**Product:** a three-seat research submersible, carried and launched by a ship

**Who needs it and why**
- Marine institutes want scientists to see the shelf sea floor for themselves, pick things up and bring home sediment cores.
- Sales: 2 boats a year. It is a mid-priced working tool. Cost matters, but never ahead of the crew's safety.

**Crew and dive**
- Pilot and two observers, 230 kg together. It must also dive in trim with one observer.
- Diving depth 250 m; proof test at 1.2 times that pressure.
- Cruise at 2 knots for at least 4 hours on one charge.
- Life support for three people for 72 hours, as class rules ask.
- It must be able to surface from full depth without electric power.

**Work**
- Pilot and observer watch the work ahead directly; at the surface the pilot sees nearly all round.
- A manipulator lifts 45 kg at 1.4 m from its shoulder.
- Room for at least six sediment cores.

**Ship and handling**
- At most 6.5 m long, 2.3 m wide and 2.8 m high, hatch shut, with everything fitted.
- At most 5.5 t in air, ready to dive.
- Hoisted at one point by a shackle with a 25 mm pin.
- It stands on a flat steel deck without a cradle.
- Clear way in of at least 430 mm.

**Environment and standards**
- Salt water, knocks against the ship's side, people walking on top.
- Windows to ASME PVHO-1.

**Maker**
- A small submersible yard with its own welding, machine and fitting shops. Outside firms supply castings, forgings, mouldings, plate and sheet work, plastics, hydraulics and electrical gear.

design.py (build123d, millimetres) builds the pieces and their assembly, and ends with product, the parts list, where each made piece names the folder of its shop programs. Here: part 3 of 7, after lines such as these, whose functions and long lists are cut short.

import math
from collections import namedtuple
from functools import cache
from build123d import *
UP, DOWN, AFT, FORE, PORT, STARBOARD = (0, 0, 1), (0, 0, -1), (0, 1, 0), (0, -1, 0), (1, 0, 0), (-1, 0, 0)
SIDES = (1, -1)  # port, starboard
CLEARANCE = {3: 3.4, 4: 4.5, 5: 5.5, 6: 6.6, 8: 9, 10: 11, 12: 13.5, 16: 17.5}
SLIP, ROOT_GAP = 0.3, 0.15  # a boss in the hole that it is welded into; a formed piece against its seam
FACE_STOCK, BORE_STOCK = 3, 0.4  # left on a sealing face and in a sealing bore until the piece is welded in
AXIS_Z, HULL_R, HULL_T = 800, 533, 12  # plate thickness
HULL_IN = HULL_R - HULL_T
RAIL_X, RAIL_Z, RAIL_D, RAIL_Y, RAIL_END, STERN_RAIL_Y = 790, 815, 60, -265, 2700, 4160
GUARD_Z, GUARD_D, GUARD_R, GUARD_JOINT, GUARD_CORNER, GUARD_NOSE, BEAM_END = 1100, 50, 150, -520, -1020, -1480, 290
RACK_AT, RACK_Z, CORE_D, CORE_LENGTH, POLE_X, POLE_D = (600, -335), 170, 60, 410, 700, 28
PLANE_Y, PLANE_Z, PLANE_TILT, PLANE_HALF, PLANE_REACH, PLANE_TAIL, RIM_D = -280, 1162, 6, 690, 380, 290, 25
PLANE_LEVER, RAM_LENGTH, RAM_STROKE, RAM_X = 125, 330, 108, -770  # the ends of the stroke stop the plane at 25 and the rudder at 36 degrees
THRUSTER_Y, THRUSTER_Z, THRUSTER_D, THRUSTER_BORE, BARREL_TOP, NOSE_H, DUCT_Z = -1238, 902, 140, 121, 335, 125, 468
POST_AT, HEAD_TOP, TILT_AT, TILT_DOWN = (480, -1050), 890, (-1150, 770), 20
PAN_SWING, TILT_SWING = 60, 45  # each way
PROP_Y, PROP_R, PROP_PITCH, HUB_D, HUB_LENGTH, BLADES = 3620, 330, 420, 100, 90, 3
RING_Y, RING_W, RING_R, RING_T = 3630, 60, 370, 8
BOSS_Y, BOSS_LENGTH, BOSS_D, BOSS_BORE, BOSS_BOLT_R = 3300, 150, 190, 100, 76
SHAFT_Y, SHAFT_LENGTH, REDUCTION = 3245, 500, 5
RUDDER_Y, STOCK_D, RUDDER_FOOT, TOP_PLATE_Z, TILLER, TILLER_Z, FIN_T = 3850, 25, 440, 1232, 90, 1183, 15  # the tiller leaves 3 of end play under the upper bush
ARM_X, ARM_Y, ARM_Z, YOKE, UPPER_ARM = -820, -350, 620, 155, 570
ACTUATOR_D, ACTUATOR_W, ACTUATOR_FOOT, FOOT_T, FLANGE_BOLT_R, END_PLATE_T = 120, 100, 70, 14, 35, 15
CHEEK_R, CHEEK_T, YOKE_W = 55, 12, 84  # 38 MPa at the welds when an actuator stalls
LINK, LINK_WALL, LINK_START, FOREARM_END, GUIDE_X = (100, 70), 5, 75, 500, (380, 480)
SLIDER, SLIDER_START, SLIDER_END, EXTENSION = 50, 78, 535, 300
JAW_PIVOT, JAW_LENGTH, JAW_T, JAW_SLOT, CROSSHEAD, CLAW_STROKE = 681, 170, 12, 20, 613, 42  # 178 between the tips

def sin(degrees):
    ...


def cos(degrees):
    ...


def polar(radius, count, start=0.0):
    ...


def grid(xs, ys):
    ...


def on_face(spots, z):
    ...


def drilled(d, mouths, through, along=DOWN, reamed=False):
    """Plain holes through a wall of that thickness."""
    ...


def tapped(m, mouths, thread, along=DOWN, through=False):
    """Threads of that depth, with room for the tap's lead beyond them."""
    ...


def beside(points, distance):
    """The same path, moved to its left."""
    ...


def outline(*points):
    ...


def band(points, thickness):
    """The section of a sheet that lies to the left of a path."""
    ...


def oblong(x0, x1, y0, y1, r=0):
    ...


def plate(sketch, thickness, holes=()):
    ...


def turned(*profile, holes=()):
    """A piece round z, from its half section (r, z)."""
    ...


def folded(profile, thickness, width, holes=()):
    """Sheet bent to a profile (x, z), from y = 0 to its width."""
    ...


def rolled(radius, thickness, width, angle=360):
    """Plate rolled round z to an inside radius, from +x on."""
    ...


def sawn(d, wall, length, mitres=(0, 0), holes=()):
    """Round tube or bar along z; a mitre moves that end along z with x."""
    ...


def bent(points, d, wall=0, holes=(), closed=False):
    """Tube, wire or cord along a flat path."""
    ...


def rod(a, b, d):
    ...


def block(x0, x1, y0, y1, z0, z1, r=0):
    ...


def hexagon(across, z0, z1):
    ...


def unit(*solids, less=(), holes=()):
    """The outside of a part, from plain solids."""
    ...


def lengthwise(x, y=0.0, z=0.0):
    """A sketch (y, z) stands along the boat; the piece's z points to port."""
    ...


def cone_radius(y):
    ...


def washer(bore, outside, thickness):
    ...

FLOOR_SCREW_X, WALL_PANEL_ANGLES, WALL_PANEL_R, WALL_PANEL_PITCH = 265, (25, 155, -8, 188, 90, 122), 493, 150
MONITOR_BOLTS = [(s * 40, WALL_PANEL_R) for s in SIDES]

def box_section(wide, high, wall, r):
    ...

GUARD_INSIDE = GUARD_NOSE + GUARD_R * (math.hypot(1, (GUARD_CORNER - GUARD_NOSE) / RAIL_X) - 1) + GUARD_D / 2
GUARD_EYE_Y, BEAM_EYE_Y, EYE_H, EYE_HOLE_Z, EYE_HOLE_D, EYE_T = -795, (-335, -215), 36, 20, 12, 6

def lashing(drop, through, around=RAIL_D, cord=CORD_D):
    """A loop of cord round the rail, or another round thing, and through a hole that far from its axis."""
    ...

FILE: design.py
# ---------------------------------------------------------------- Bow plane (its own frame: origin on the pivot)

RIM_PATH = [(PLANE_HALF, PLANE_TAIL), (PLANE_HALF, -PLANE_REACH, 200), (-PLANE_HALF, -PLANE_REACH, 200), (-PLANE_HALF, PLANE_TAIL)]
PLANE_SCREWS = [*[(x, 42 - PLANE_REACH) for x in range(-450, 451, 150)], *grid((42 - PLANE_HALF, PLANE_HALF - 42), (-190, -50, 90))]
PLANE_FRAME_T = 6
PLANE_FRAME_HOLES = tapped(6, on_face(PLANE_SCREWS, PLANE_FRAME_T), PLANE_FRAME_T, through=True)
PLANE_SHEET_HOLES = drilled(7, on_face(PLANE_SCREWS, 10), 10)
STUB_D, STUB_END = 25, RAIL_X + 22
STUB_COPE, STUB_COPE_R = 9, RIM_D / 2 + 0.05


def make_plane_rim():  # solid bar, since one leg takes the ram's whole torque
    return bent(RIM_PATH, RIM_D)


def make_plane_frame():
    return plate(band(beside(RIM_PATH, -RIM_D / 2 - 0.02), -48), PLANE_FRAME_T, PLANE_FRAME_HOLES)


def make_plane_sheet():
    edge = beside([(PLANE_HALF, 160), *RIM_PATH[1:3], (-PLANE_HALF, 160)], -RIM_D / 2 - 4)
    return plate(outline(*edge, (-560, 160, 20), (-330, -125, 420), (330, -125, 420), (560, 160, 20)), 10, PLANE_SHEET_HOLES)


def plane_stub_blank():
    return unit(Pos(0, 0, -STUB_COPE) * sawn(STUB_D, 0, STUB_END - PLANE_HALF - RIM_D / 2 + STUB_COPE))


def make_plane_stub():  # coped to the rim, and welded all round
    return unit(plane_stub_blank(), less=[rod((0, -STUB_D, -RIM_D / 2), (0, STUB_D, -RIM_D / 2), 2 * STUB_COPE_R)])


def make_plane_collar():  # keeps the plane between its bearings
    return washer(STUB_D + SLIP, 40, 5)


RAM_PIN_HOLE = tapped(10, [(0, 0, 10)], 10, through=True)


def lever(length):
    """A lever from a ram's pin to a 25 mm shaft."""
    with BuildSketch() as sketch:
        add(outline((-16, -14, 13), (length + 24, -27, 22), (length + 24, 27, 22), (-16, 14, 13)))
        with Locations((length, 0)):
            Circle(STUB_D / 2 + 0.15, mode=Mode.SUBTRACT)
    return plate(sketch.sketch, 10, RAM_PIN_HOLE)


def make_plane_lever():
    return lever(PLANE_LEVER)


PILLOW_BOLT, PILLOW_PAD_W, PAD_T = 60, 40, 15
PILLOW_H = PLANE_Z - GUARD_Z - GUARD_D / 2 - PAD_T
PILLOW_PAD_HOLES = tapped(8, [(0, s * PILLOW_BOLT, PAD_T) for s in SIDES], PAD_T, through=True)
PILLOW_HOLES = drilled(CLEARANCE[8], [(s * PILLOW_BOLT, 0, 12.5) for s in SIDES], PILLOW_H, FORE)
PILLOW_BORE = STUB_D + 0.4


def make_pillow_pad():
    return plate(oblong(-PILLOW_PAD_W / 2, PILLOW_PAD_W / 2, -80, 80, 5), PAD_T, PILLOW_PAD_HOLES)


def make_pillow_block():
    shape = outline((-76, -PILLOW_H), (76, -PILLOW_H), (76, 0), (28, 0, 6), (24, 24, 18), (-24, 24, 18), (-28, 0, 6), (-76, 0))
    with BuildSketch() as sketch:
        add(shape)
        Circle(PILLOW_BORE / 2, mode=Mode.SUBTRACT)
    return plate(sketch.sketch, 25, PILLOW_HOLES)


EYE_W = 15.6


def ram_eye(x):
    return unit(rod((x, 0, -EYE_W / 2), (x, 0, EYE_W / 2), 28), less=[rod((x, 0, -9), (x, 0, 9), 12.05)])


RAM_MOUTH = RAM_LENGTH - RAM_STROKE / 2 - 25


def make_ram_barrel():  # 25 bore, along x from its rear eye
    return unit(ram_eye(0), block(10, 36, -9, 9, -7, 7), rod((35, 0, 0), (RAM_MOUTH, 0, 0), 38), less=[rod((42, 0, 0), (RAM_MOUTH, 0, 0), 14.1), rod((42, 0, 0), (57 + RAM_STROKE, 0, 0), 25.1)])


def make_ram_rod():  # along -x from its eye, at half stroke
    piston = 42 + RAM_STROKE / 2 - RAM_LENGTH
    return unit(ram_eye(0), rod((-10, 0, 0), (piston, 0, 0), 14), rod((piston, 0, 0), (piston + 15, 0, 0), 25))


RAM_Z, RAM_OUT = PLANE_Z - PLANE_LEVER * cos(PLANE_TILT), PLANE_LEVER * sin(PLANE_TILT)  # the ram is at half stroke when the plane is level
RAM_LUG_DROP = GUARD_Z - GUARD_D / 2 - RAM_Z


def make_plane_ram_lug():
    return plate(outline((-17, -16, 12), (17, -16, 12), (30, RAM_LUG_DROP), (-30, RAM_LUG_DROP)), 10, RAM_PIN_HOLE)


# ---------------------------------------------------------------- Bow thruster (its own frame: z = 0 at the foot)

THRUSTER_R, SPIGOT_R = THRUSTER_D / 2, THRUSTER_BORE / 2 - 0.05
LOW_BEARING, TOP_BEARING, STATOR_Z, STATOR_H, STATOR_R = 85, BARREL_TOP - 25, 210, 85, 60
BARREL_BORE, MOUTH_R, MOUTH_DEPTH = 115, SPIGOT_R + 1, 11.5  # the mouth is wider, so that the O-ring passes the screw holes untouched
CAP_SCREWS = polar(65.2, 6, 30)
BARREL_HOLES = tapped(5, on_face(CAP_SCREWS, 0), 12, UP)
END_CAP_HOLES = drilled(CLEARANCE[5], on_face(CAP_SCREWS, 0), 12, UP)
THRUSTER_GLAND_HOLE = tapped(16, [(38, 0, 0)], 37, UP, through=True)
NOSE_SCREW_ANGLES = (30, 150, 270)
BARREL_TOP_HOLES = [h for a in NOSE_SCREW_ANGLES for h in drilled(CLEARANCE[5], [(THRUSTER_R * cos(a), THRUSTER_R * sin(a), BARREL_TOP - 19)], 10, (-cos(a), -sin(a), 0))]
NOSE_HOLES = [h for a in NOSE_SCREW_ANGLES for h in tapped(5, [(MOUTH_R * cos(a), MOUTH_R * sin(a), BARREL_TOP - 7)], 13, (-cos(a), -sin(a), 0))]
BARREL_H = BARREL_TOP - 12
BARREL_TOP_SEATS = [(MOUTH_R + 0.55, 0), (MOUTH_R + 0.05, 1), (MOUTH_R + 0.05, MOUTH_DEPTH + 0.3), (THRUSTER_BORE / 2, 14.8), (THRUSTER_BORE / 2, 28), (STATOR_R + 0.05, 30), (STATOR_R + 0.05, BARREL_TOP - STATOR_Z)]  # radius, depth
BARREL_FOOT_SEATS = [(THRUSTER_BORE / 2 + 0.8, 0), (THRUSTER_BORE / 2, 2), (THRUSTER_BORE / 2, 28)]


def thruster_barrel_blank(stock=BORE_STOCK):
    top, foot = [(r - stock, BARREL_H - depth) for r, depth in BARREL_TOP_SEATS], [(r - stock, depth) for r, depth in BARREL_FOOT_SEATS[::-1]]
    return turned((THRUSTER_R, 0), (THRUSTER_R, BARREL_H), *top, (BARREL_BORE / 2, top[-1][1]), (BARREL_BORE / 2, foot[0][1]), *foot)


def make_thruster_barrel():  # the stator is glued into a bored seat, down to a shoulder
    return unit(thruster_barrel_blank(0), holes=BARREL_HOLES + BARREL_TOP_HOLES)


def make_thruster_cap():  # carries the lower bearing and an O-ring 116 x 3
    return turned((0, 0), (74, 0), (75, 1), (75, 12), (SPIGOT_R, 12), (SPIGOT_R, 22), (58.1, 22), (58.1, 26), (SPIGOT_R, 26), (SPIGOT_R, 35), (SPIGOT_R - 1, 37), (26, 37), (26, LOW_BEARING + 12),
                  (20.5, LOW_BEARING + 12), (20, LOW_BEARING + 11), (20, LOW_BEARING), (16, LOW_BEARING), (16, LOW_BEARING - 6), (0, LOW_BEARING - 6), holes=END_CAP_HOLES + THRUSTER_GLAND_HOLE)


BEARING_SPRING_H = 3  # fitted

def make_thruster_nose():  # carries the shaft seal, and the upper bearing, which slides in its seat under a wave spring
    z, top, seat = TOP_BEARING, BARREL_TOP + NOSE_H, TOP_BEARING + 12 + BEARING_SPRING_H
    return turned((20.5, z), (SPIGOT_R - 1, z), (SPIGOT_R, z + 2), (SPIGOT_R, z + 6), (58.1, z + 6), (58.1, z + 10), (SPIGOT_R, z + 10), (SPIGOT_R, BARREL_TOP - MOUTH_DEPTH), (MOUTH_R, BARREL_TOP - MOUTH_DEPTH + 1), (MOUTH_R, BARREL_TOP),
                  (THRUSTER_R, BARREL_TOP), (THRUSTER_R, BARREL_TOP + 70, 190), (34, top), (15.5, top), (15, top - 1), (15, top - 10), (11, top - 10), (11, seat + 2), (15, seat + 2), (15, seat), (20.01, seat), (20.01, z + 1), holes=NOSE_HOLES)


SCREW_Z, SCREW_H, THRUSTER_STUD = BARREL_TOP + NOSE_H + 14, 56, 17
SCREW_WEB = 3  # the nut clamps it to the shaft's shoulder
DRIVE_PIN_HOLE = drilled(5, [(8.5, 0, SCREW_Z + 2.5)], 17, STARBOARD, reamed=True)


def make_thruster_shaft():
    top, end, seat = SCREW_Z + SCREW_H, SCREW_Z + SCREW_H + THRUSTER_STUD, 8.505  # k5 under the bearings
    return turned((0, LOW_BEARING), (8, LOW_BEARING), (seat, LOW_BEARING + 1), (seat, LOW_BEARING + 12), (11, LOW_BEARING + 12), (11, TOP_BEARING), (seat, TOP_BEARING), (seat, TOP_BEARING + 12), (8.5, TOP_BEARING + 14),
                  (8.5, top - SCREW_WEB), (6, top - SCREW_WEB), (6, end - 1.2), (4.8, end), (0, end), holes=DRIVE_PIN_HOLE)


def make_thruster_stator():
    return turned((36, 0), (44, 0), (44, -12), (54, -12), (54, 0), (STATOR_R - 0.03, 0), (STATOR_R - 0.03, STATOR_H), (54, STATOR_H), (54, STATOR_H + 12), (44, STATOR_H + 12), (44, STATOR_H), (36, STATOR_H))


def make_thruster_rotor():
    return washer(22.05, 70, STATOR_H)


def make_bearing_inner():  # 6203
    return washer(17, 24.4, 12)


def make_bearing_outer():
    return washer(24.4, 40, 12)


def make_bearing_spring():  # three waves; free it is 5 high, and it is drawn 0.15 into the ring and the nose
    strip, crest = 0.8, (BEARING_SPRING_H + 0.3 - 0.8) / 2
    rims = [Edge.make_spline([(r * cos(a), r * sin(a), crest * (1 + cos(3 * a)) - 0.15) for a in range(0, 360, 10)], periodic=True) for r in (16.4, 19.75)]
    return unit(Solid.extrude(Face.make_surface_from_curves(*rims), (0, 0, strip)))


def make_thruster_seal():
    return washer(17, 30, 10)


def blade_face(radius, pitch, lift, r0, half_angle):
    """A screw surface round z, lifted by lift(r, u), u running from -1 to 1 across it."""
    rows = [r0 + (radius - r0) * k / 8 for k in range(9)]
    return Face.make_surface_from_array_of_points([[Vector(r * cos(half_angle * u), r * sin(half_angle * u), pitch * half_angle * u / 360 + lift(r, u)) for u in (k / 6 - 1 for k in range(13))] for r in rows], tol=0.05)


def blade_plan(radius, hub_r):
    with BuildSketch() as sketch:
        add(outline((0, -0.02 * radius), (0.62 * radius, -0.36 * radius, 0.4 * radius), (radius, -0.16 * radius, 0.24 * radius), (radius, 0.16 * radius, 0.24 * radius), (0.62 * radius, 0.36 * radius, 0.4 * radius), (0, 0.02 * radius)))
        Circle(hub_r, mode=Mode.SUBTRACT)
    return sketch.sketch


def blade(radius, pitch, hub_r, thickness):
    """One blade, thick at its root and thin toward tip and edges."""
    def half(r, u):
        return thickness / 2 * (1 - 0.55 * r / radius) * (1 - 0.7 * u * u)
    back, front = (blade_face(1.05 * radius, pitch, lambda r, u: s * half(r, u), 0.8 * hub_r, 38) for s in SIDES)
    return (Pos(0, 0, -radius) * plate(blade_plan(radius, hub_r), 2 * radius)).solid().split(back, keep=Keep.BOTTOM if back.normal_at().Z > 0 else Keep.TOP).split(front, keep=Keep.TOP if front.normal_at().Z > 0 else Keep.BOTTOM)


def make_thruster_propeller():
    one = Pos(0, 0, SCREW_H / 2) * blade(126, 150, 22, 7)
    return unit(turned((8.55, 0), (28, 0), (24, SCREW_H), (6.2, SCREW_H), (6.2, SCREW_H - SCREW_WEB), (8.55, SCREW_H - SCREW_WEB)), *[Rot(0, 0, 120 * k) * one for k in range(3)], less=[block(-19, 19, -2.55, 2.55, 0, 5)])


DUCT_R, DUCT_H, DUCT_LAND = 152, 104, 10


def make_thruster_duct():
    return turned((136, 0), (DUCT_R, 0, 2), (DUCT_R, DUCT_LAND), (138, DUCT_H, 3), (130, DUCT_H, 3), (130, 18, 30))


DUCT_STAY_ANGLES, DUCT_STAY_D = (40, 160, 280), 12
DUCT_STAY = (Vector(THRUSTER_R, 0, BARREL_TOP + 16), Vector(143.5, 0, DUCT_Z))
DUCT_STAY_LEAN = (DUCT_STAY[1] - DUCT_STAY[0]).get_angle(Vector(UP))
DUCT_STAY_CUT = ((DUCT_STAY[1] - DUCT_STAY[0]).length, (DUCT_STAY_LEAN - 90, DUCT_STAY_LEAN))


def make_duct_stay():
    return sawn(DUCT_STAY_D, 0, *DUCT_STAY_CUT)


THRUSTER_BOLTS = [(-1350, GUARD_Z - 55), (-1350, GUARD_Z + 55)]  # y, z
LUG_HORN = 32  # above and below the guard's axis
THRUSTER_LUG_HOLES = drilled(CLEARANCE[10], on_face(THRUSTER_BOLTS, 10), 10)
THRUSTER_FIN_HOLES = tapped(10, on_face(THRUSTER_BOLTS, 12), 12, through=True)


def make_thruster_lug():  # its mouth fits half round the guard, and is welded on both faces
    y = GUARD_INSIDE - GUARD_D / 2
    with BuildSketch() as sketch:
        add(outline((y, GUARD_Z - LUG_HORN), (-1375, GUARD_Z - 85), (-1325, GUARD_Z - 85, 8), (-1325, GUARD_Z + 85, 8), (-1375, GUARD_Z + 85), (y, GUARD_Z + LUG_HORN)))
        with Locations((y, GUARD_Z)):
            Circle(GUARD_D / 2 + ROOT_GAP, mode=Mode.SUBTRACT)
    return plate(sketch.sketch, 10, THRUSTER_LUG_HOLES)


def make_thruster_fin():
    y = THRUSTER_Y - math.sqrt(THRUSTER_R**2 - 5**2)
    return plate(outline((y, 965), (y, 1195), (-1355, 1195, 10), (-1385, 1130, 20), (-1385, 1040, 20), (-1350, 965, 10)), 12, THRUSTER_FIN_HOLES)


# ---------------------------------------------------------------- Camera head

POST_TOP = GUARD_Z - GUARD_D / 2 - 10
HEAD_BRACE_HOLES = drilled(CLEARANCE[6], on_face(polar(24, 4, 45), 10), 10)
PAN_CASE_HOLES = tapped(6, on_face(polar(24, 4, 45), POST_TOP), 16)
PAN_FLANGE_HOLES = drilled(CLEARANCE[6], on_face(polar(46, 4, 45), HEAD_TOP + 12), 12)
TILT_CASE_HOLES = tapped(6, on_face(polar(46, 4, 45), HEAD_TOP), 14)
TILT_Y, HEAD_HALF, LAMP_STUD_X, CAMERA_PLATE_X = TILT_AT[0] - POST_AT[1], 55, 125, -80
CAMERA_AT = [(-10, 55), (-10, -85)]  # forward of and above the tilt axis
CAMERA_PLATE_HOLES = drilled(CLEARANCE[10], [(0, 0, 6)], 6) + drilled(CLEARANCE[8], on_face(CAMERA_AT, 0), 6, UP)


def make_head_brace():
    with BuildSketch() as sketch:
        SlotCenterPoint((32, -55), (0, 0), 84)
    return plate(sketch.sketch, 10, HEAD_BRACE_HOLES)


STOP_DOG_ROOT, STOP_DOG_REACH, STOP_DOG_H, STOP_DOG_ANGLE, STOP_DOG_PLAY = 10, 18, 14, 40, 0.5  # in each actuator a dog on the shaft runs in a pocket of the case, whose ends stop it
PAN_DOG, TILT_DOG = Pos(0, 0, HEAD_TOP + 12), Pos(0, 0, -HEAD_HALF - 8.1)


def stop_dog(swing=0, play=0):
    """The dog, or the room that it sweeps."""
    return Rot(0, 0, -swing - STOP_DOG_ANGLE / 2) * rolled(STOP_DOG_ROOT, STOP_DOG_REACH + play, STOP_DOG_H + play, STOP_DOG_ANGLE + 2 * swing)


def make_pan_case():
    case = turned((15.1, HEAD_TOP + 13), (36, HEAD_TOP + 13), (36, HEAD_TOP + 45), (39, HEAD_TOP + 45), (39, HEAD_TOP + 60), (35, HEAD_TOP + 60), (35, POST_TOP), (0, POST_TOP), (0, HEAD_TOP + 100), (15.1, HEAD_TOP + 100), holes=PAN_CASE_HOLES)
    return unit(case, less=[PAN_DOG * stop_dog(PAN_SWING, STOP_DOG_PLAY)])


def make_pan_output():
    return unit(turned((0, HEAD_TOP), (55, HEAD_TOP), (55, HEAD_TOP + 12), (15, HEAD_TOP + 12), (15, HEAD_TOP + 99.9), (0, HEAD_TOP + 99.9)), PAN_DOG * stop_dog(), holes=PAN_FLANGE_HOLES)


def make_tilt_case():  # a gear case with a bolted lid and a cover round each end of its shaft
    z = TILT_AT[1]
    case = lengthwise(-HEAD_HALF) * plate(outline((-170, HEAD_TOP - 14), (-170, 700, 65), (-20, 700, 40), (150, 770, 20), (150, HEAD_TOP - 14)), 2 * HEAD_HALF)
    lid = block(-HEAD_HALF - 4, HEAD_HALF + 4, -174, 154, HEAD_TOP - 14, HEAD_TOP, 6)
    lid_bolts = [rod((-HEAD_HALF - 4, y, HEAD_TOP - 26), (HEAD_HALF + 4, y, HEAD_TOP - 26), 10) for y in range(-150, 140, 40)]
    cover_bolts = [rod((-HEAD_HALF - 12, TILT_Y + y, z + h), (HEAD_HALF + 12, TILT_Y + y, z + h), 9) for y, h in polar(50, 8, 22.5)]
    pocket = Pos(0, TILT_Y, z) * Rot(TILT_DOWN, 0, 0) * lengthwise(0) * TILT_DOG * stop_dog(TILT_SWING, STOP_DOG_PLAY)
    return unit(case, lid, *lid_bolts, rod((-HEAD_HALF - 8, TILT_Y, z), (HEAD_HALF + 8, TILT_Y, z), 120), *cover_bolts, less=[rod((-100, TILT_Y, z), (100, TILT_Y, z), 24.1), pocket], holes=TILT_CASE_HOLES)


def make_tilt_shaft():  # along z; an M10 stud for the lamp at one end, a tapped hole at the other
    a, b = -HEAD_HALF - 8.1, HEAD_HALF + 8.1
    shaft = turned((0, CAMERA_PLATE_X + 22), (5, CAMERA_PLATE_X + 22), (5, CAMERA_PLATE_X), (34, CAMERA_PLATE_X), (34, a), (12, a), (12, b), (34, b), (34, b + 14, 3), (12, b + 14), (12, LAMP_STUD_X - 14), (30, LAMP_STUD_X - 14), (30, LAMP_STUD_X),
                   (5, LAMP_STUD_X), (5, LAMP_STUD_X + 19), (0, LAMP_STUD_X + 19))
    return unit(shaft, TILT_DOG * stop_dog())


def make_camera_plate():
    return plate(outline((-38, -110, 22), (20, -110, 22), (42, 0, 40), (20, 80, 22), (-38, 80, 22)), 6, CAMERA_PLATE_HOLES)


LAMP_ARM_END = (85, -60)  # aft of and above the tilt axis
LAMP_ARM_HOLES = drilled(CLEARANCE[10], on_face([(0, 0), LAMP_ARM_END], 6), 6)


def make_lamp_arm():
    with BuildSketch() as sketch:
        SlotCenterPoint((LAMP_ARM_END[0] / 2, LAMP_ARM_END[1] / 2), LAMP_ARM_END, 50)
    return plate(sketch.sketch, 6, LAMP_ARM_HOLES)


CAMERA_STEM = 58


def make_camera():  # it looks along z; its stem points along x
    body = turned((0, -105), (9, -105), (9, -75), (44, -75, 6), (44, 60), (49, 60), (49, 115, 5), (36, 115), (36, 105), (0, 105))
    return unit(body, rod((30, 0, 0), (CAMERA_STEM, 0, 0), 30), less=[rod((CAMERA_STEM - 18, 0, 0), (CAMERA_STEM, 0, 0), 8)])


def make_camera_port():
    return turned((0, 105), (36, 105), (36, 111), (0, 111))


# ---------------------------------------------------------------- Main drive and rudder (turned pieces: z is the boat's y)

BOSS_END = BOSS_Y + BOSS_LENGTH
STERN_BOLTS, REDUCER_BOLTS = polar(BOSS_BOLT_R, 6), polar(BOSS_BOLT_R + 6, 6)
STERN_BOSS_HOLES = tapped(10, on_face(STERN_BOLTS, BOSS_END), 24) + tapped(10, on_face(REDUCER_BOLTS, BOSS_Y), 22, UP)
FLANGE_T, BEARING_W, THRUST_Y = 15, 18.25, (3330, 3385)
BEARING_HOUSING_HOLES = drilled(CLEARANCE[10], on_face(STERN_BOLTS, BOSS_END + FLANGE_T), FLANGE_T)
SEAL_HOUSING_HOLES = drilled(CLEARANCE[10], on_face(STERN_BOLTS, BOSS_END + 2 * FLANGE_T), FLANGE_T)
BACKUP_Y, SEAL_Y, BUSH_Y, BUSH_LENGTH, BUSH_R = 3495, 3510, 3540, 60, 30
BUSH_SCREW_R, BUSH_SCREW_LENGTH = 51, 20  # where its hole begins; its tip stands 3 deep in the bush
BUSH_SCREW_HOLE = tapped(6, [(BUSH_SCREW_R, 0, BUSH_Y + BUSH_LENGTH / 2)], BUSH_SCREW_R - BUSH_R, STARBOARD, through=True)
BUSH_DIMPLE = drilled(6.2, [(BUSH_R, 0, BUSH_LENGTH / 2)], 2.5, STARBOARD)


def stern_boss_blank(stock=BORE_STOCK):
    r, bore = BOSS_D / 2, BOSS_BORE / 2
    return turned((bore + 1, BOSS_Y), (r - 1, BOSS_Y), (r, BOSS_Y + 1), (r, BOSS_END - 1), (r - 1, BOSS_END), (bore + 1, BOSS_END), (bore - stock, BOSS_END - 2 - 2 * stock), (bore - stock, BOSS_Y + 1 + stock))


def make_stern_boss():  # one bore centres the bearing housing and the reducer
    return unit(stern_boss_blank(0), holes=STERN_BOSS_HOLES)


def make_bearing_housing():  # seats for two 30207, back to back
    r, seat, a, b, end = BOSS_BORE / 2 - 0.05, 35.98, *THRUST_Y, BOSS_END + FLANGE_T
    return turned((36.6, a), (r - 1, a), (r, a + 2), (r, BOSS_END - 24), (47.6, BOSS_END - 24), (47.6, BOSS_END - 20), (r, BOSS_END - 20), (r, BOSS_END), (90, BOSS_END), (90, end), (39, end), (38, end - 2), (38, b + 22), (seat, b + 20),
                  (seat, b), (31, b), (31, a + BEARING_W), (seat, a + BEARING_W), (seat, a + 1), holes=BEARING_HOUSING_HOLES)


def make_seal_housing():  # the seals and the water-lubricated bush go in from aft; the sea presses each seal onto a shoulder of its own
    z, end = BOSS_END + FLANGE_T, BUSH_Y + BUSH_LENGTH
    return turned((22.5, z - 20), (37, z - 20), (37.95, z - 18), (37.95, z - 12), (35.6, z - 12), (35.6, z - 8), (37.95, z - 8), (37.95, z), (90, z), (90, z + FLANGE_T), (58, z + FLANGE_T, 4), (48, end), (BUSH_R + 0.5, end), (BUSH_R, end - 1),
                  (BUSH_R, BUSH_Y), (28.98, BUSH_Y - 3), (28.98, SEAL_Y), (25.5, SEAL_Y), (24.98, SEAL_Y - 2), (24.98, BACKUP_Y), (21, BACKUP_Y), (21, z - 18), holes=SEAL_HOUSING_HOLES + BUSH_SCREW_HOLE)


def make_face_seal():
    return washer(40, 58, BUSH_Y - SEAL_Y)


def make_backup_seal():  # holds the sea if the face seal fails
    return washer(40, 50, 10)


def make_stern_bush():  # with room to swell in water; a set screw locks it, since it shrinks in the cold
    return turned((20.2, 0), (BUSH_R - 0.7, 0), (BUSH_R + 0.04, 2), (BUSH_R + 0.04, BUSH_LENGTH), (20.7, BUSH_LENGTH), (20.2, BUSH_LENGTH - 1), holes=BUSH_DIMPLE)


def make_thrust_cup():
    return turned((29, 0), (36, 0), (36, BEARING_W), (32, BEARING_W))


def make_thrust_cone():
    return turned((17.5, 0), (29, 0), (32, BEARING_W), (17.5, BEARING_W))


LOCKNUT_H = 11


def make_shaft_locknut():  # GUK 35 x 1.5, with a nylon ring
    return unit(washer(35, 50, LOCKNUT_H), less=[Rot(0, 0, a) * block(23, 26, -2.5, 2.5, 0, LOCKNUT_H) for a in range(0, 360, 90)])


KEY_W, KEY_H, KEY_SEAT, KEY_LENGTH = 8, 7, 4, 40  # DIN 6885 A for a 30 mm shaft
KEY_Y = (SHAFT_Y + 27, PROP_Y + HUB_LENGTH / 2)
SHAFT_END, LOCKNUT_Y = SHAFT_Y + SHAFT_LENGTH, THRUST_Y[0] - LOCKNUT_H


def key_plan(y):
    with BuildSketch() as sketch:
        with Locations((0, y)):
            SlotOverall(KEY_LENGTH, KEY_W, rotation=90)
    return sketch.sketch


def make_propeller_shaft():  # M35 x 1.5 for the locknut, M24 for the propeller nut
    collar, hub_end = THRUST_Y[1] + BEARING_W, PROP_Y + HUB_LENGTH - 2
    blank = turned((0, SHAFT_Y), (14, SHAFT_Y), (15, SHAFT_Y + 1), (15, LOCKNUT_Y - 12), (16, LOCKNUT_Y - 12), (17.5, LOCKNUT_Y - 10.5), (17.5, collar), (22.5, collar), (22.5, collar + 12), (20, collar + 12), (20, PROP_Y - 2), (19, PROP_Y), (15, PROP_Y), (15, hub_end),
                   (12, hub_end), (12, SHAFT_END - 2), (10, SHAFT_END), (0, SHAFT_END))
    with BuildPart() as shaft:
        add(blank)
        for y in KEY_Y:
            extrude(Plane((15 - KEY_SEAT, 0, 0), x_dir=AFT, z_dir=PORT) * key_plan(y), 10, mode=Mode.SUBTRACT)
    return shaft.part


def make_shaft_key():
    return plate(key_plan(0), KEY_H)


HUB_BORE_R, KEYWAY_TO = 15.02, 18.3


def make_propeller_hub():
    r = HUB_D / 2
    blank = turned((HUB_BORE_R + 0.5, 0), (r - 1, 0), (r, 1), (r, HUB_LENGTH - 8), (r - 8, HUB_LENGTH), (HUB_BORE_R, HUB_LENGTH), (HUB_BORE_R, 0.5))
    return unit(blank, less=[block(0, KEYWAY_TO, -KEY_W / 2, KEY_W / 2, 0, HUB_LENGTH)])


BLADE_T = 16


def make_propeller_blade():
    return unit(blade(PROP_R, PROP_PITCH, HUB_D / 2 + 0.1, BLADE_T))


REDUCER_Y, MOTOR_Y, MOTOR_BOLTS = 3150, 2740, polar(122, 4, 45)
REDUCER_HOLES = drilled(CLEARANCE[10], on_face(REDUCER_BOLTS, BOSS_Y - 14), 14, UP)
REDUCER_MOTOR_HOLES = tapped(10, on_face(MOTOR_BOLTS, REDUCER_Y), 16, UP, through=True)
MOTOR_HOLES = drilled(CLEARANCE[10], on_face(MOTOR_BOLTS, REDUCER_Y - 14), 14, UP)


MOTOR_SPIGOT_R = 65
REDUCER_ACCESS = drilled(18, on_face(REDUCER_BOLTS, REDUCER_Y), 16, UP)  # screws and driver pass through the motor flange


def make_reducer_case():  # a recess centres the motor, and a spigot stands in the stern boss
    recess, spigot = MOTOR_SPIGOT_R + 0.02, BOSS_BORE / 2 - 0.02
    return turned((30.1, REDUCER_Y + 4), (recess, REDUCER_Y + 4), (recess, REDUCER_Y), (138, REDUCER_Y), (138, REDUCER_Y + 16), (68, REDUCER_Y + 16), (68, BOSS_Y - 14), (94, BOSS_Y - 14), (94, BOSS_Y),
                  (spigot, BOSS_Y), (spigot, BOSS_Y + 5), (spigot - 1, BOSS_Y + 6), (30.1, BOSS_Y + 6), holes=REDUCER_HOLES + REDUCER_MOTOR_HOLES + REDUCER_ACCESS)


def make_reducer_sun():
    return turned((14, REDUCER_Y + 5), (30, REDUCER_Y + 5), (30, SHAFT_Y - 11), (0, SHAFT_Y - 11), (0, REDUCER_Y + 62), (14, REDUCER_Y + 62))


def make_reducer_carrier():  # a hollow, keyed output
    return unit(turned((0, SHAFT_Y - 10.5), (30, SHAFT_Y - 10.5), (30, BOSS_Y), (15.02, BOSS_Y), (15.02, SHAFT_Y), (0, SHAFT_Y)), less=[block(0, KEYWAY_TO, -KEY_W / 2, KEY_W / 2, SHAFT_Y, BOSS_Y)])


def make_motor_stator():
    frame = turned((0, MOTOR_Y), (105, MOTOR_Y, 20), (105, REDUCER_Y - 14), (138, REDUCER_Y - 14), (138, REDUCER_Y), (MOTOR_SPIGOT_R, REDUCER_Y), (MOTOR_SPIGOT_R, REDUCER_Y + 2.5), (MOTOR_SPIGOT_R - 1, REDUCER_Y + 3.5),
                   (14.1, REDUCER_Y + 3.5), (14.1, REDUCER_Y - 30), (66, REDUCER_Y - 30), (66, MOTOR_Y + 50), (14.1, MOTOR_Y + 50), (14.1, MOTOR_Y + 20), (0, MOTOR_Y + 20), holes=MOTOR_HOLES)
    return unit(frame, block(-45, 45, -140, -95, MOTOR_Y + 30, MOTOR_Y + 130, 6))


def make_motor_rotor():
    return turned((0, MOTOR_Y + 20.1), (14, MOTOR_Y + 20.1), (14, MOTOR_Y + 55), (40, MOTOR_Y + 55), (40, MOTOR_Y + 120), (65, MOTOR_Y + 120), (65, REDUCER_Y - 40), (14, REDUCER_Y - 40), (14, REDUCER_Y + 60), (0, REDUCER_Y + 60))


def make_propeller_ring():
    return rolled(RING_R - RING_T, RING_T, RING_W)


VANE_ROOT = [(y, cone_radius(y) + 0.05) for y in (3310, 3410)]  # y, distance from the axis
FIN_TOP, RUDDER_BOSS_D = TOP_PLATE_Z - AXIS_Z, 60
TOP_PLATE_BOLT_Y = (3320, 3460, 3600)
FIN_HOLES = tapped(8, [(y, FIN_TOP, FIN_T / 2) for y in TOP_PLATE_BOLT_Y], 20, FORE)
TOP_PLATE_HOLES = drilled(CLEARANCE[8], [(0, y, 8) for y in TOP_PLATE_BOLT_Y], 8)


def make_stern_vane():
    return plate(outline(*VANE_ROOT, (3560, RING_R - 45), (RING_Y, RING_R - 30), (RING_Y, RING_R + 8), (3530, RING_R + 8, 30)), 10)


def make_upper_fin():
    return plate(outline(*VANE_ROOT, (3560, RING_R - 45), (RING_Y, RING_R - 30), (RING_Y, FIN_TOP), (3290, FIN_TOP), (3290, FIN_TOP - 60), (3310, 300)), FIN_T, FIN_HOLES)


SKEG_TOP = AXIS_Z - RUDDER_FOOT + 22


def make_skeg():  # drawn upside down, like the fin
    end = RUDDER_Y - RUDDER_BOSS_D / 2
    return plate(outline(*VANE_ROOT, (3560, RING_R - 45), (RING_Y, RING_R - 30), (RING_Y, RING_R + ROOT_GAP), (RING_Y + RING_W + 20, RING_R + ROOT_GAP), (end, SKEG_TOP - 10), (end, SKEG_TOP + 20), (3560, SKEG_TOP + 50, 80)), FIN_T)


def make_top_plate():
    return plate(outline((-95, 3130, 20), (95, 3130, 20), (145, 3915, 20), (-145, 3915, 20)), 8, TOP_PLATE_HOLES)


def make_stern_tread():
    return plate(oblong(-22, 22, 3160, 3885, 10), 2)


def make_rudder_boss():
    r = RUDDER_BOSS_D / 2
    return turned((16, 0), (r, 0), (r, 31), (r - 1, 32), (16.5, 32), (16, 31))


def make_rudder_bush():
    return turned((STOCK_D / 2 + 0.1, -28), (15.4, -28), (16.03, -26), (16.03, 0), (22, 0), (22, 4), (STOCK_D / 2 + 0.6, 4), (STOCK_D / 2 + 0.1, 3))


LOW_BOSS_TOP = RUDDER_FOOT - 10
STOCK_FOOT, STOCK_TOP = LOW_BOSS_TOP - 28, TOP_PLATE_Z - 4


def make_rudder_stock():
    return sawn(STOCK_D, 0, STOCK_TOP - STOCK_FOOT)


def make_rudder_blade():
    foot = LOW_BOSS_TOP + 4
    return plate(outline((STOCK_D / 2, foot), (40, foot), (170, foot + 60, 40), (235, 1165, 20), (STOCK_D / 2, 1165)), 8)


def make_tiller():
    return lever(TILLER)


def make_rudder_ram_lug():
    return plate(outline((FIN_T / 2 - TILLER, -30), (16, -17, 12), (16, 17, 12), (FIN_T / 2 - TILLER, 30)), 10, RAM_PIN_HOLE)


# ---------------------------------------------------------------- Manipulator (a joint's frame: its axis is z, the next link runs along x)

FOOT_BOLTS, FLANGE_BOLTS = grid((-72, 72), (-25, 25)), polar(FLANGE_BOLT_R, 4, 45)
FOOT_HOLES = tapped(10, [(-ACTUATOR_FOOT, y, z) for y, z in FOOT_BOLTS], FOOT_T, PORT, through=True)
FLANGE_HOLES = tapped(10, on_face(FLANGE_BOLTS, ACTUATOR_W / 2), 15) + tapped(10, on_face(FLANGE_BOLTS, -ACTUATOR_W / 2), 15, UP)
CHEEK_HOLES = drilled(CLEARANCE[10], on_face(FLANGE_BOLTS, CHEEK_T), CHEEK_T)
END_PLATE_HOLES = drilled(CLEARANCE[10], on_face(FOOT_BOLTS, END_PLATE_T), END_PLATE_T)


def make_actuator_case():  # its foot looks along -x
    body = turned((46.1, -42), (ACTUATOR_D / 2, -42, 3), (ACTUATOR_D / 2, 42, 3), (46.1, 42), (46.1, 28), (25.1, 28), (25.1, -28), (46.1, -28))
    return unit(body, block(-ACTUATOR_FOOT, FOOT_T - ACTUATOR_FOOT, -86, 86, -42, 42), block(-ACTUATOR_FOOT, -48, -35, 35, -42, 42), holes=FOOT_HOLES)


def make_actuator_shaft():
    w = ACTUATOR_W / 2
    return turned((0, -w), (46, -w), (46, -28.1), (25, -28.1), (25, 28.1), (46, 28.1), (46, w), (0, w), holes=FLANGE_HOLES)


def cheek(length, end):
    """A plate that tapers from the actuator's flange to its welded end."""
    with BuildSketch() as sketch:
        Circle(CHEEK_R)
        add(outline((10, 3 - CHEEK_R), (length, -end / 2), (length, end / 2), (10, CHEEK_R - 3)))
    return plate(sketch.sketch, CHEEK_T, CHEEK_HOLES)


YOKE_PLATE = YOKE - ACTUATOR_FOOT - END_PLATE_T


def make_yoke_cheek():
    return cheek(YOKE_PLATE, YOKE_W)


def make_link_cheek():
    return cheek(LINK_START + 110, LINK[1] - 16)


def make_link_end_plate():
    return plate(oblong(-86, 86, -50, 50, 10), END_PLATE_T, END_PLATE_HOLES)


ARM_BASE_HOLES = drilled(CLEARANCE[10], [(ARM_X + x, ARM_Z + z, 0) for x, z in FOOT_BOLTS], 15, UP)


def make_arm_base():
    return plate(outline((ARM_X - 92, ARM_Z - 50, 10), (ARM_X + 92, ARM_Z - 50, 10), (ARM_X + 98, RAIL_Z + 40, 15), (-RAIL_X - 45, RAIL_Z + 40, 15), (ARM_X - 92, ARM_Z + 60, 30)), 15, ARM_BASE_HOLES)


UPPER_TUBE = UPPER_ARM - LINK_START - ACTUATOR_FOOT - END_PLATE_T


def link_section():
    return box_section(LINK[1], LINK[0], LINK_WALL, 8)


def make_upper_arm_tube():
    return plate(link_section(), UPPER_TUBE)


GUIDE_T = 20
FOREARM_HOLES = [h for s in SIDES for h in drilled(CLEARANCE[6], [(0, s * LINK[0] / 2, x + GUIDE_T / 2 - LINK_START) for x in GUIDE_X], LINK_WALL, (0, -s, 0))]
GUIDE_HALF = (LINK[1] / 2 - LINK_WALL - 0.2, LINK[0] / 2 - LINK_WALL - 0.2)
GUIDE_HOLES = [h for s in SIDES for h in tapped(6, [(0, s * GUIDE_HALF[1], GUIDE_T / 2)], GUIDE_HALF[1] - SLIDER / 2, (0, -s, 0), through=True)]


def make_forearm_tube():
    return plate(link_section(), FOREARM_END - LINK_START, FOREARM_HOLES)


def make_slide_guide():
    with BuildSketch() as sketch:
        RectangleRounded(2 * GUIDE_HALF[0], 2 * GUIDE_HALF[1], 4)
        RectangleRounded(SLIDER + 0.4, SLIDER + 0.4, 6, mode=Mode.SUBTRACT)
    return plate(sketch.sketch, GUIDE_T, GUIDE_HOLES)


CLAW_PORT_X = SLIDER_END - 18
CLAW_PORT_WAY = drilled(13, [(0, -SLIDER / 2, CLAW_PORT_X - SLIDER_START)], 4, AFT)


def make_slider_tube():
    return plate(box_section(SLIDER, SLIDER, 4, 6), SLIDER_END - SLIDER_START, CLAW_PORT_WAY)


EXTENSION_AT, EXTENSION_LUG_X = LINK[1] / 2 + 26, 110  # the ram lies on top of the forearm
CLAW_BOLTS = polar(17, 4, 45)
WRIST_HOLES = drilled(12.5, [(0, 0, 10)], 10) + drilled(CLEARANCE[4], on_face(CLAW_BOLTS, 10), 10) + drilled(CLEARANCE[10], [(EXTENSION_AT, 0, 10)], 10)
EXTENSION_LUG_HOLE = drilled(CLEARANCE[10], [(0, 0, END_PLATE_T)], END_PLATE_T)


def make_wrist_plate():
    return plate(outline((-33, -36, 8), (33, -36, 8), (EXTENSION_AT + 18, -30, 14), (EXTENSION_AT + 18, 30, 14), (33, 36, 8), (-33, 36, 8)), 10, WRIST_HOLES)


def make_extension_lug():
    return plate(outline((LINK[1] / 2 - EXTENSION_AT, -30), (18, -18, 14), (18, 18, 14), (LINK[1] / 2 - EXTENSION_AT, 30)), END_PLATE_T, EXTENSION_LUG_HOLE)


EXTENSION_REAR = EXTENSION_LUG_X + END_PLATE_T


def make_extension_barrel():  # z as the forearm's length; an M10 stud behind
    return turned((0, EXTENSION_REAR - 28), (5, EXTENSION_REAR - 28), (5, EXTENSION_REAR), (18, EXTENSION_REAR), (18, FOREARM_END), (7.05, FOREARM_END), (7.05, EXTENSION_REAR + 45 + EXTENSION),
                  (12.55, EXTENSION_REAR + 45 + EXTENSION), (12.55, EXTENSION_REAR + 25), (0, EXTENSION_REAR + 25))


def make_extension_rod():
    return turned((0, EXTENSION_REAR + 25), (12.5, EXTENSION_REAR + 25), (12.5, EXTENSION_REAR + 45), (7, EXTENSION_REAR + 45), (7, SLIDER_END), (5, SLIDER_END), (5, SLIDER_END + 22), (0, SLIDER_END + 22))


FORK_DEPTH, FORK_LENGTH = 49, 62
CLAW_STUD = CROSSHEAD - FORK_LENGTH
CLAW_CASE_HOLES = tapped(4, on_face(CLAW_BOLTS, SLIDER_END), 12)
CLAW_PORT = tapped(8, [(0, -18, CLAW_PORT_X)], 10, AFT)


def make_claw_case():  # inside the slider; oil shuts the claw, and its spring opens it when power or pressure is lost
    return unit(block(-18, 18, -18, 18, SLIDER_END - 110, SLIDER_END, 4), less=[rod((0, 0, SLIDER_END - 90), (0, 0, SLIDER_END), 12.1), rod((0, 0, SLIDER_END - 90), (0, 0, SLIDER_END - 75 + CLAW_STROKE), 25.1)], holes=CLAW_CASE_HOLES + CLAW_PORT)


def make_claw_nipple():  # through the wall of the slider into the cylinder's port
    return unit(rod((0, 0, -8), (0, 0, 0), 8), rod((0, 0, 0), (0, 0, 8), 11), hexagon(14, 8, 16), rod((0, 0, 16), (0, 0, 26), 8))


def make_claw_rod():  # ends in an M8 stud
    return turned((0, SLIDER_END - 90), (12.5, SLIDER_END - 90), (12.5, SLIDER_END - 75), (6, SLIDER_END - 75), (6, CLAW_STUD), (4, CLAW_STUD), (4, CLAW_STUD + 12), (0, CLAW_STUD + 12))


JAW_GAP = JAW_T + 0.4
FORK_HALF = JAW_T + 7
CROSSHEAD_PIN_D, CROSSHEAD_PIN_LENGTH, JAW_PIN_D, JAW_PIN_LENGTH = 8, 35, 12, 55
CROSSHEAD_HOLES = tapped(8, [(-FORK_LENGTH, 0, 9)], FORK_LENGTH - FORK_DEPTH, PORT, through=True) + drilled(CROSSHEAD_PIN_D, [(0, FORK_HALF, 9)], 2 * FORK_HALF, FORE, reamed=True)


def make_crosshead():  # a fork round the tails of the jaws
    fork = outline((-FORK_LENGTH, -FORK_HALF, 3), (9, -FORK_HALF, 1), (9, -JAW_GAP), (-FORK_DEPTH, -JAW_GAP, 5.5), (-FORK_DEPTH, JAW_GAP, 5.5), (9, JAW_GAP), (9, FORK_HALF, 1), (-FORK_LENGTH, FORK_HALF, 3))
    return plate(fork, 18, CROSSHEAD_HOLES)


JAW_SLOT_ANGLE = math.degrees(math.asin(JAW_SLOT / (JAW_PIVOT - CROSSHEAD)))
JAW_HOLE = drilled(JAW_PIN_D + 0.2, [(0, 0, JAW_T)], JAW_T, reamed=True)
JAW_SLOT_WAY = Vector(cos(JAW_SLOT_ANGLE), sin(JAW_SLOT_ANGLE))
JAW_HUB_R, JAW_TAIL_R = 21, 19
JAW_BLOCK, JAW_BLOCK_TRAVEL = (20, 12), 49  # length and width of the block in each jaw's slot
JAW_BLOCK_HOLE = drilled(CROSSHEAD_PIN_D + 0.1, [(0, 0, JAW_T)], JAW_T, reamed=True)
CORE_GRIP, CORE_GRIP_ANGLE = 158, 10  # opened by this angle, the tips close round a core tube that far from the pin, 2 clear of its neighbours in the rack


def make_jaw():  # two of them cross on one pin like scissors, and pinch with 1 kN at the tips
    pin = Vector(CROSSHEAD - JAW_PIVOT, 0)
    middle, tail = (pin + JAW_SLOT_WAY * along for along in (JAW_BLOCK_TRAVEL / 2, 1))  # the tail passes the round corners of the fork
    finger = outline((0, -16), (30, -16, 20), (55, 14, 15), (120, 14, 20), (JAW_LENGTH - 25, 0), (JAW_LENGTH, 0), (JAW_LENGTH, 5, 2), (125, 38, 60), (35, 38, 40), (0, 16))
    with BuildSketch() as sketch:
        add(finger)
        Circle(JAW_HUB_R)
        with Locations(tail + JAW_SLOT_WAY * JAW_BLOCK_TRAVEL / 2):
            SlotCenterToCenter(JAW_BLOCK_TRAVEL, 2 * JAW_TAIL_R, rotation=JAW_SLOT_ANGLE)
        add(outline((tail.X, tail.Y - JAW_TAIL_R), (0, -JAW_HUB_R), (0, 0), (tail.X, tail.Y)))
        with Locations(middle):
            SlotOverall(JAW_BLOCK_TRAVEL + JAW_BLOCK[0] + 1, JAW_BLOCK[1] + 0.4, rotation=JAW_SLOT_ANGLE, mode=Mode.SUBTRACT)
        with Locations((CORE_GRIP * cos(CORE_GRIP_ANGLE), -CORE_GRIP * sin(CORE_GRIP_ANGLE))):
            Circle(CORE_D / 2, mode=Mode.SUBTRACT)
    return plate(sketch.sketch, JAW_T, JAW_HOLE)


def make_jaw_block():  # bronze: it turns on the crosshead's pin and slides in the jaw's slot
    with BuildSketch() as sketch:
        SlotOverall(*JAW_BLOCK)
    return plate(sketch.sketch, JAW_T, JAW_BLOCK_HOLE)


def make_jaw_pin():  # bronze, so that the stainless jaws do not gall on it; pressed into both cheeks
    r = JAW_PIN_D / 2 + 0.02
    return turned((0, 0), (r - 0.5, 0), (r, 1), (r, JAW_PIN_LENGTH - 1), (r - 0.5, JAW_PIN_LENGTH), (0, JAW_PIN_LENGTH))


CLAW_CHEEK_AT = JAW_GAP + 8

CLAW_CHEEK_HOLE = drilled(JAW_PIN_D, [(0, 0, 8)], 8, reamed=True)


def make_claw_cheek():
    return plate(outline((SLIDER_END + 10 - JAW_PIVOT, -24), (18, -18, 16), (18, 18, 16), (SLIDER_END + 10 - JAW_PIVOT, 24)), 8, CLAW_CHEEK_HOLE)


def make_jaw_spacer():
    return washer(13, 24, CLAW_CHEEK_AT - JAW_GAP)


# ---------------------------------------------------------------- Cabin

STOOL_Y, STOOL_HALF, STOOL_H, STOOL_LENGTH, STOOL_T = 700, 235, 410, 300, 4
STOOL_PROFILE = [(-STOOL_HALF - 45, 0), (-STOOL_HALF, 0, 12), (-STOOL_HALF, STOOL_H, 8), (STOOL_HALF, STOOL_H, 8), (STOOL_HALF, 0, 12), (STOOL_HALF + 45, 0)]
STOOL_BOLTS = grid((-STOOL_HALF - 28, STOOL_HALF + 28), (40, STOOL_LENGTH - 40))
STOOL_HOLES = drilled(CLEARANCE[6], on_face(STOOL_BOLTS, STOOL_T), STOOL_T)


def make_pilot_stool():
    return folded(STOOL_PROFILE, STOOL_T, STOOL_LENGTH, STOOL_HOLES)


def make_stool_cushion():
    return plate(oblong(-STOOL_HALF + 10, STOOL_HALF - 10, 5, STOOL_LENGTH - 5, 30), 20)


KEG_D, KEG_H, KEG_Y, KEG_ANGLES, KEG_EYE_Y = 205, 300, 1690, (-34, 2, 35), (1750, 1900)  # lashed to the wall behind the switchboard, so that an observer can lie through the stool
KEG_BAY = 355  # the upper two have twins that far aft, behind the next frame, which go in first
KEG_R, KEG_EYE_T, KEG_CORD = HULL_IN - ROOT_GAP - EYE_H - KEG_D / 2, 12, 5
KEG_EYE_HOLE = drilled(KEG_CORD + 1, [(0, EYE_HOLE_Z, KEG_EYE_T)], KEG_EYE_T)


def make_soda_lime_keg():  # with the scrubber's charge eight make 72 kg, which at 110 l/kg take up 7920 l; three people breathe out up to 6384 l in a dive and three days
    return turned((0, 0), (KEG_D / 2, 0, 6), (KEG_D / 2, KEG_H - 20, 15), (50, KEG_H - 20), (50, KEG_H, 3), (0, KEG_H))


def make_keg_eye():  # the keg lies against it
    return plate(outline((-18, 0), (18, 0), (18, EYE_H, 6), (-18, EYE_H, 6)), KEG_EYE_T, KEG_EYE_HOLE)


def make_keg_lashing():
    return lashing(KEG_D / 2 + EYE_H - EYE_HOLE_Z - 0.4, KEG_EYE_T, KEG_D, KEG_CORD)


BOARD_T, BOARD_HALF, BOARD_H = 5, 250, 480
SWITCHBOARD_PROFILE = [(-60, 0), (0, 0, 13), (0, BOARD_H)]  # x runs aft, y across
SWITCHBOARD_FEET = [(-38, y) for y in (40, BOARD_HALF, 2 * BOARD_HALF - 40)]
Device = namedtuple("Device", "wide high deep spots")  # each is held by two M5 screws through a flange 4 thick; the contactors and all terminals are behind the board
CONTACTOR = Device(60, 70, 75, [(-165, 270), (-55, 270), (55, 270), (165, 270), (-70, 448), (95, 448)])
BREAKER = Device(150, 80, 70, [(20, 400)])
MAIN_CONTROLLER = Device(190, 130, 70, [(-100, 130)])
THRUSTER_CONTROLLER = Device(120, 90, 50, [(135, 130)])
BATTERY_SWITCH = Device(110, 110, 45, [(-160, 400)])
DEVICES = (CONTACTOR, BREAKER, MAIN_CONTROLLER, THRUSTER_CONTROLLER, BATTERY_SWITCH)
STOP_BUTTON_AT, ALARM_AT, ALARM_SIZE, ALARM_T = (185, 445), (185, 365), (80, 60), 1.6
ALARM_BOLTS, ALARM_WAY = grid((-35, 35), (-25, 25)), (225, 316)


def device_holes(device):
    return drilled(CLEARANCE[5], [(s * (device.wide / 2 + 9), 0, 4) for s in SIDES], 4)


def on_switchboard(x, z):
    """From the boat's x and the height above the floor to the board's own frame."""
    return (-BOARD_T, BOARD_HALF - x, z)


SWITCHBOARD_HOLES = [*drilled(CLEARANCE[6], on_face(SWITCHBOARD_FEET, BOARD_T), BOARD_T),
                     *tapped(5, [on_switchboard(x + h.at[0], z) for d in DEVICES for x, z in d.spots for h in device_holes(d)], BOARD_T, PORT, through=True),
                     *drilled(12.5, [on_switchboard(*STOP_BUTTON_AT)], BOARD_T, PORT),
                     *drilled(64, [on_switchboard(*d.spots[0]) for d in DEVICES[1:]], BOARD_T, PORT), *drilled(24, [on_switchboard(*ALARM_WAY)], BOARD_T, PORT),  # cable ways
                     *tapped(3, [on_switchboard(ALARM_AT[0] + x, ALARM_AT[1] + z) for x, z in ALARM_BOLTS], BOARD_T, PORT, through=True)]


def make_switchboard():
    return folded(SWITCHBOARD_PROFILE, BOARD_T, 2 * BOARD_HALF, SWITCHBOARD_HOLES)


def device_case(device, *extras, round_body=False):
    w, h = device.wide / 2, device.high / 2
    body = rod((0, 0, 0), (0, 0, device.deep), device.wide) if round_body else block(-w, w, -h, h, 0, device.deep, 6)
    return unit(body, block(-w - 17, w + 17, -14, 14, 0, 4, 5), *extras, holes=device_holes(device))


def make_contactor():  # with a boot over each stud
    return device_case(CONTACTOR, *[Pos(s * 15, 0, 0) * turned((0, 70), (11, 70), (11, 88), (7, 97), (0, 97)) for s in SIDES], round_body=True)


def make_breaker():
    return device_case(BREAKER, *[block(x - 8, x + 8, -6, 14, 70, 84) for x in (-54, -18, 18, 54)])


def make_main_controller():
    return device_case(MAIN_CONTROLLER, *[block(x - 2, x + 2, -60, 60, 70, 85) for x in range(-80, 81, 20)])


def make_thruster_controller():
    return device_case(THRUSTER_CONTROLLER)


def make_battery_switch():
    return device_case(BATTERY_SWITCH, rod((0, 0, 45), (0, 0, 52), 70), block(-32, 32, -8, 8, 52, 72, 4), round_body=True)


def panel_part(*profile):
    """Something that a nut on its M12 stud holds in a panel."""
    return turned((0, -12), (6, -12), (6, 0), *profile)


def make_stop_button():
    return panel_part((15, 0), (15, 22), (20, 22), (20, 36, 6), (0, 36))


def make_alarm_board():
    return plate(oblong(-ALARM_SIZE[0] / 2, ALARM_SIZE[0] / 2, -ALARM_SIZE[1] / 2, ALARM_SIZE[1] / 2), ALARM_T, drilled(3.2, on_face(ALARM_BOLTS, ALARM_T), ALARM_T))


def make_board_spacer():
    return washer(3.2, 6, 8)


GAUGE_AT, VALVE_AT, FLOW_METER_AT = (-45, -60), [(-45, -125), (45, -125)], (45, -62)
PANEL_SPOTS = [GAUGE_AT, *VALVE_AT, FLOW_METER_AT]
WALL_SCREW_HOLES = drilled(CLEARANCE[6], [(s * WALL_PANEL_PITCH / 2, 0, 5) for s in SIDES], 5)
GAS_PANEL_HOLES = WALL_SCREW_HOLES + drilled(12.5, on_face(PANEL_SPOTS, 5), 5)


def make_gas_panel():
    return plate(oblong(-90, 90, -160, 12, 8), 5, GAS_PANEL_HOLES)


def wall_box(*extras):
    return unit(block(-88, 88, -30, 12, 0, 5, 6), block(-80, 80, -140, -16, 0, 75, 8), *extras, holes=WALL_SCREW_HOLES)


def make_telephone():
    return wall_box(rod((-35, -78, 75), (-35, -78, 78), 70), *[rod((45, y, 75), (45, y, 92), 22) for y in (-50, -105)])


def make_radio():
    return wall_box(block(-65, 15, -60, -30, 75, 77), rod((45, -45, 75), (45, -45, 90), 24), block(-60, 60, -125, -80, 75, 95, 12))


MONITOR_HOLES = tapped(6, on_face(MONITOR_BOLTS, 0), 14, UP)


def make_monitor():  # hangs from the crown of the first frame
    top = WALL_PANEL_R - 35
    return unit(block(-55, 55, top - 5, WALL_PANEL_R + 12, 0, 22, 6), block(-90, 90, top - 130, top, 0, 45, 8), less=[block(-78, 78, top - 112, top - 12, 43, 45)], holes=MONITOR_HOLES)


def make_junction_box():
    return wall_box(block(-82, 82, -142, -14, 60, 64, 10))


def make_joystick():
    return panel_part((22, 0), (22, 10), (5, 30), (5, 50), (12, 54), (12, 85, 8), (0, 85))


def make_gauge():
    return panel_part((30, 0), (30, 28), (27, 28), (27, 25), (0, 25))


def make_gas_valve():
    return unit(panel_part((10, 0), (10, 18), (0, 18)), block(-24, 24, -7, 7, 18, 32, 5))


def make_regulator():
    return panel_part((22, 0), (22, 35), (12, 45), (0, 45))


def make_rotary_switch():
    return unit(panel_part((14, 0), (14, 8), (0, 8)), block(-4, 4, -16, 16, 8, 24, 3))


def make_flow_meter():
    return unit(panel_part((10, 0), (10, 4), (0, 4)), block(-13, 13, -35, 35, 4, 30, 3))
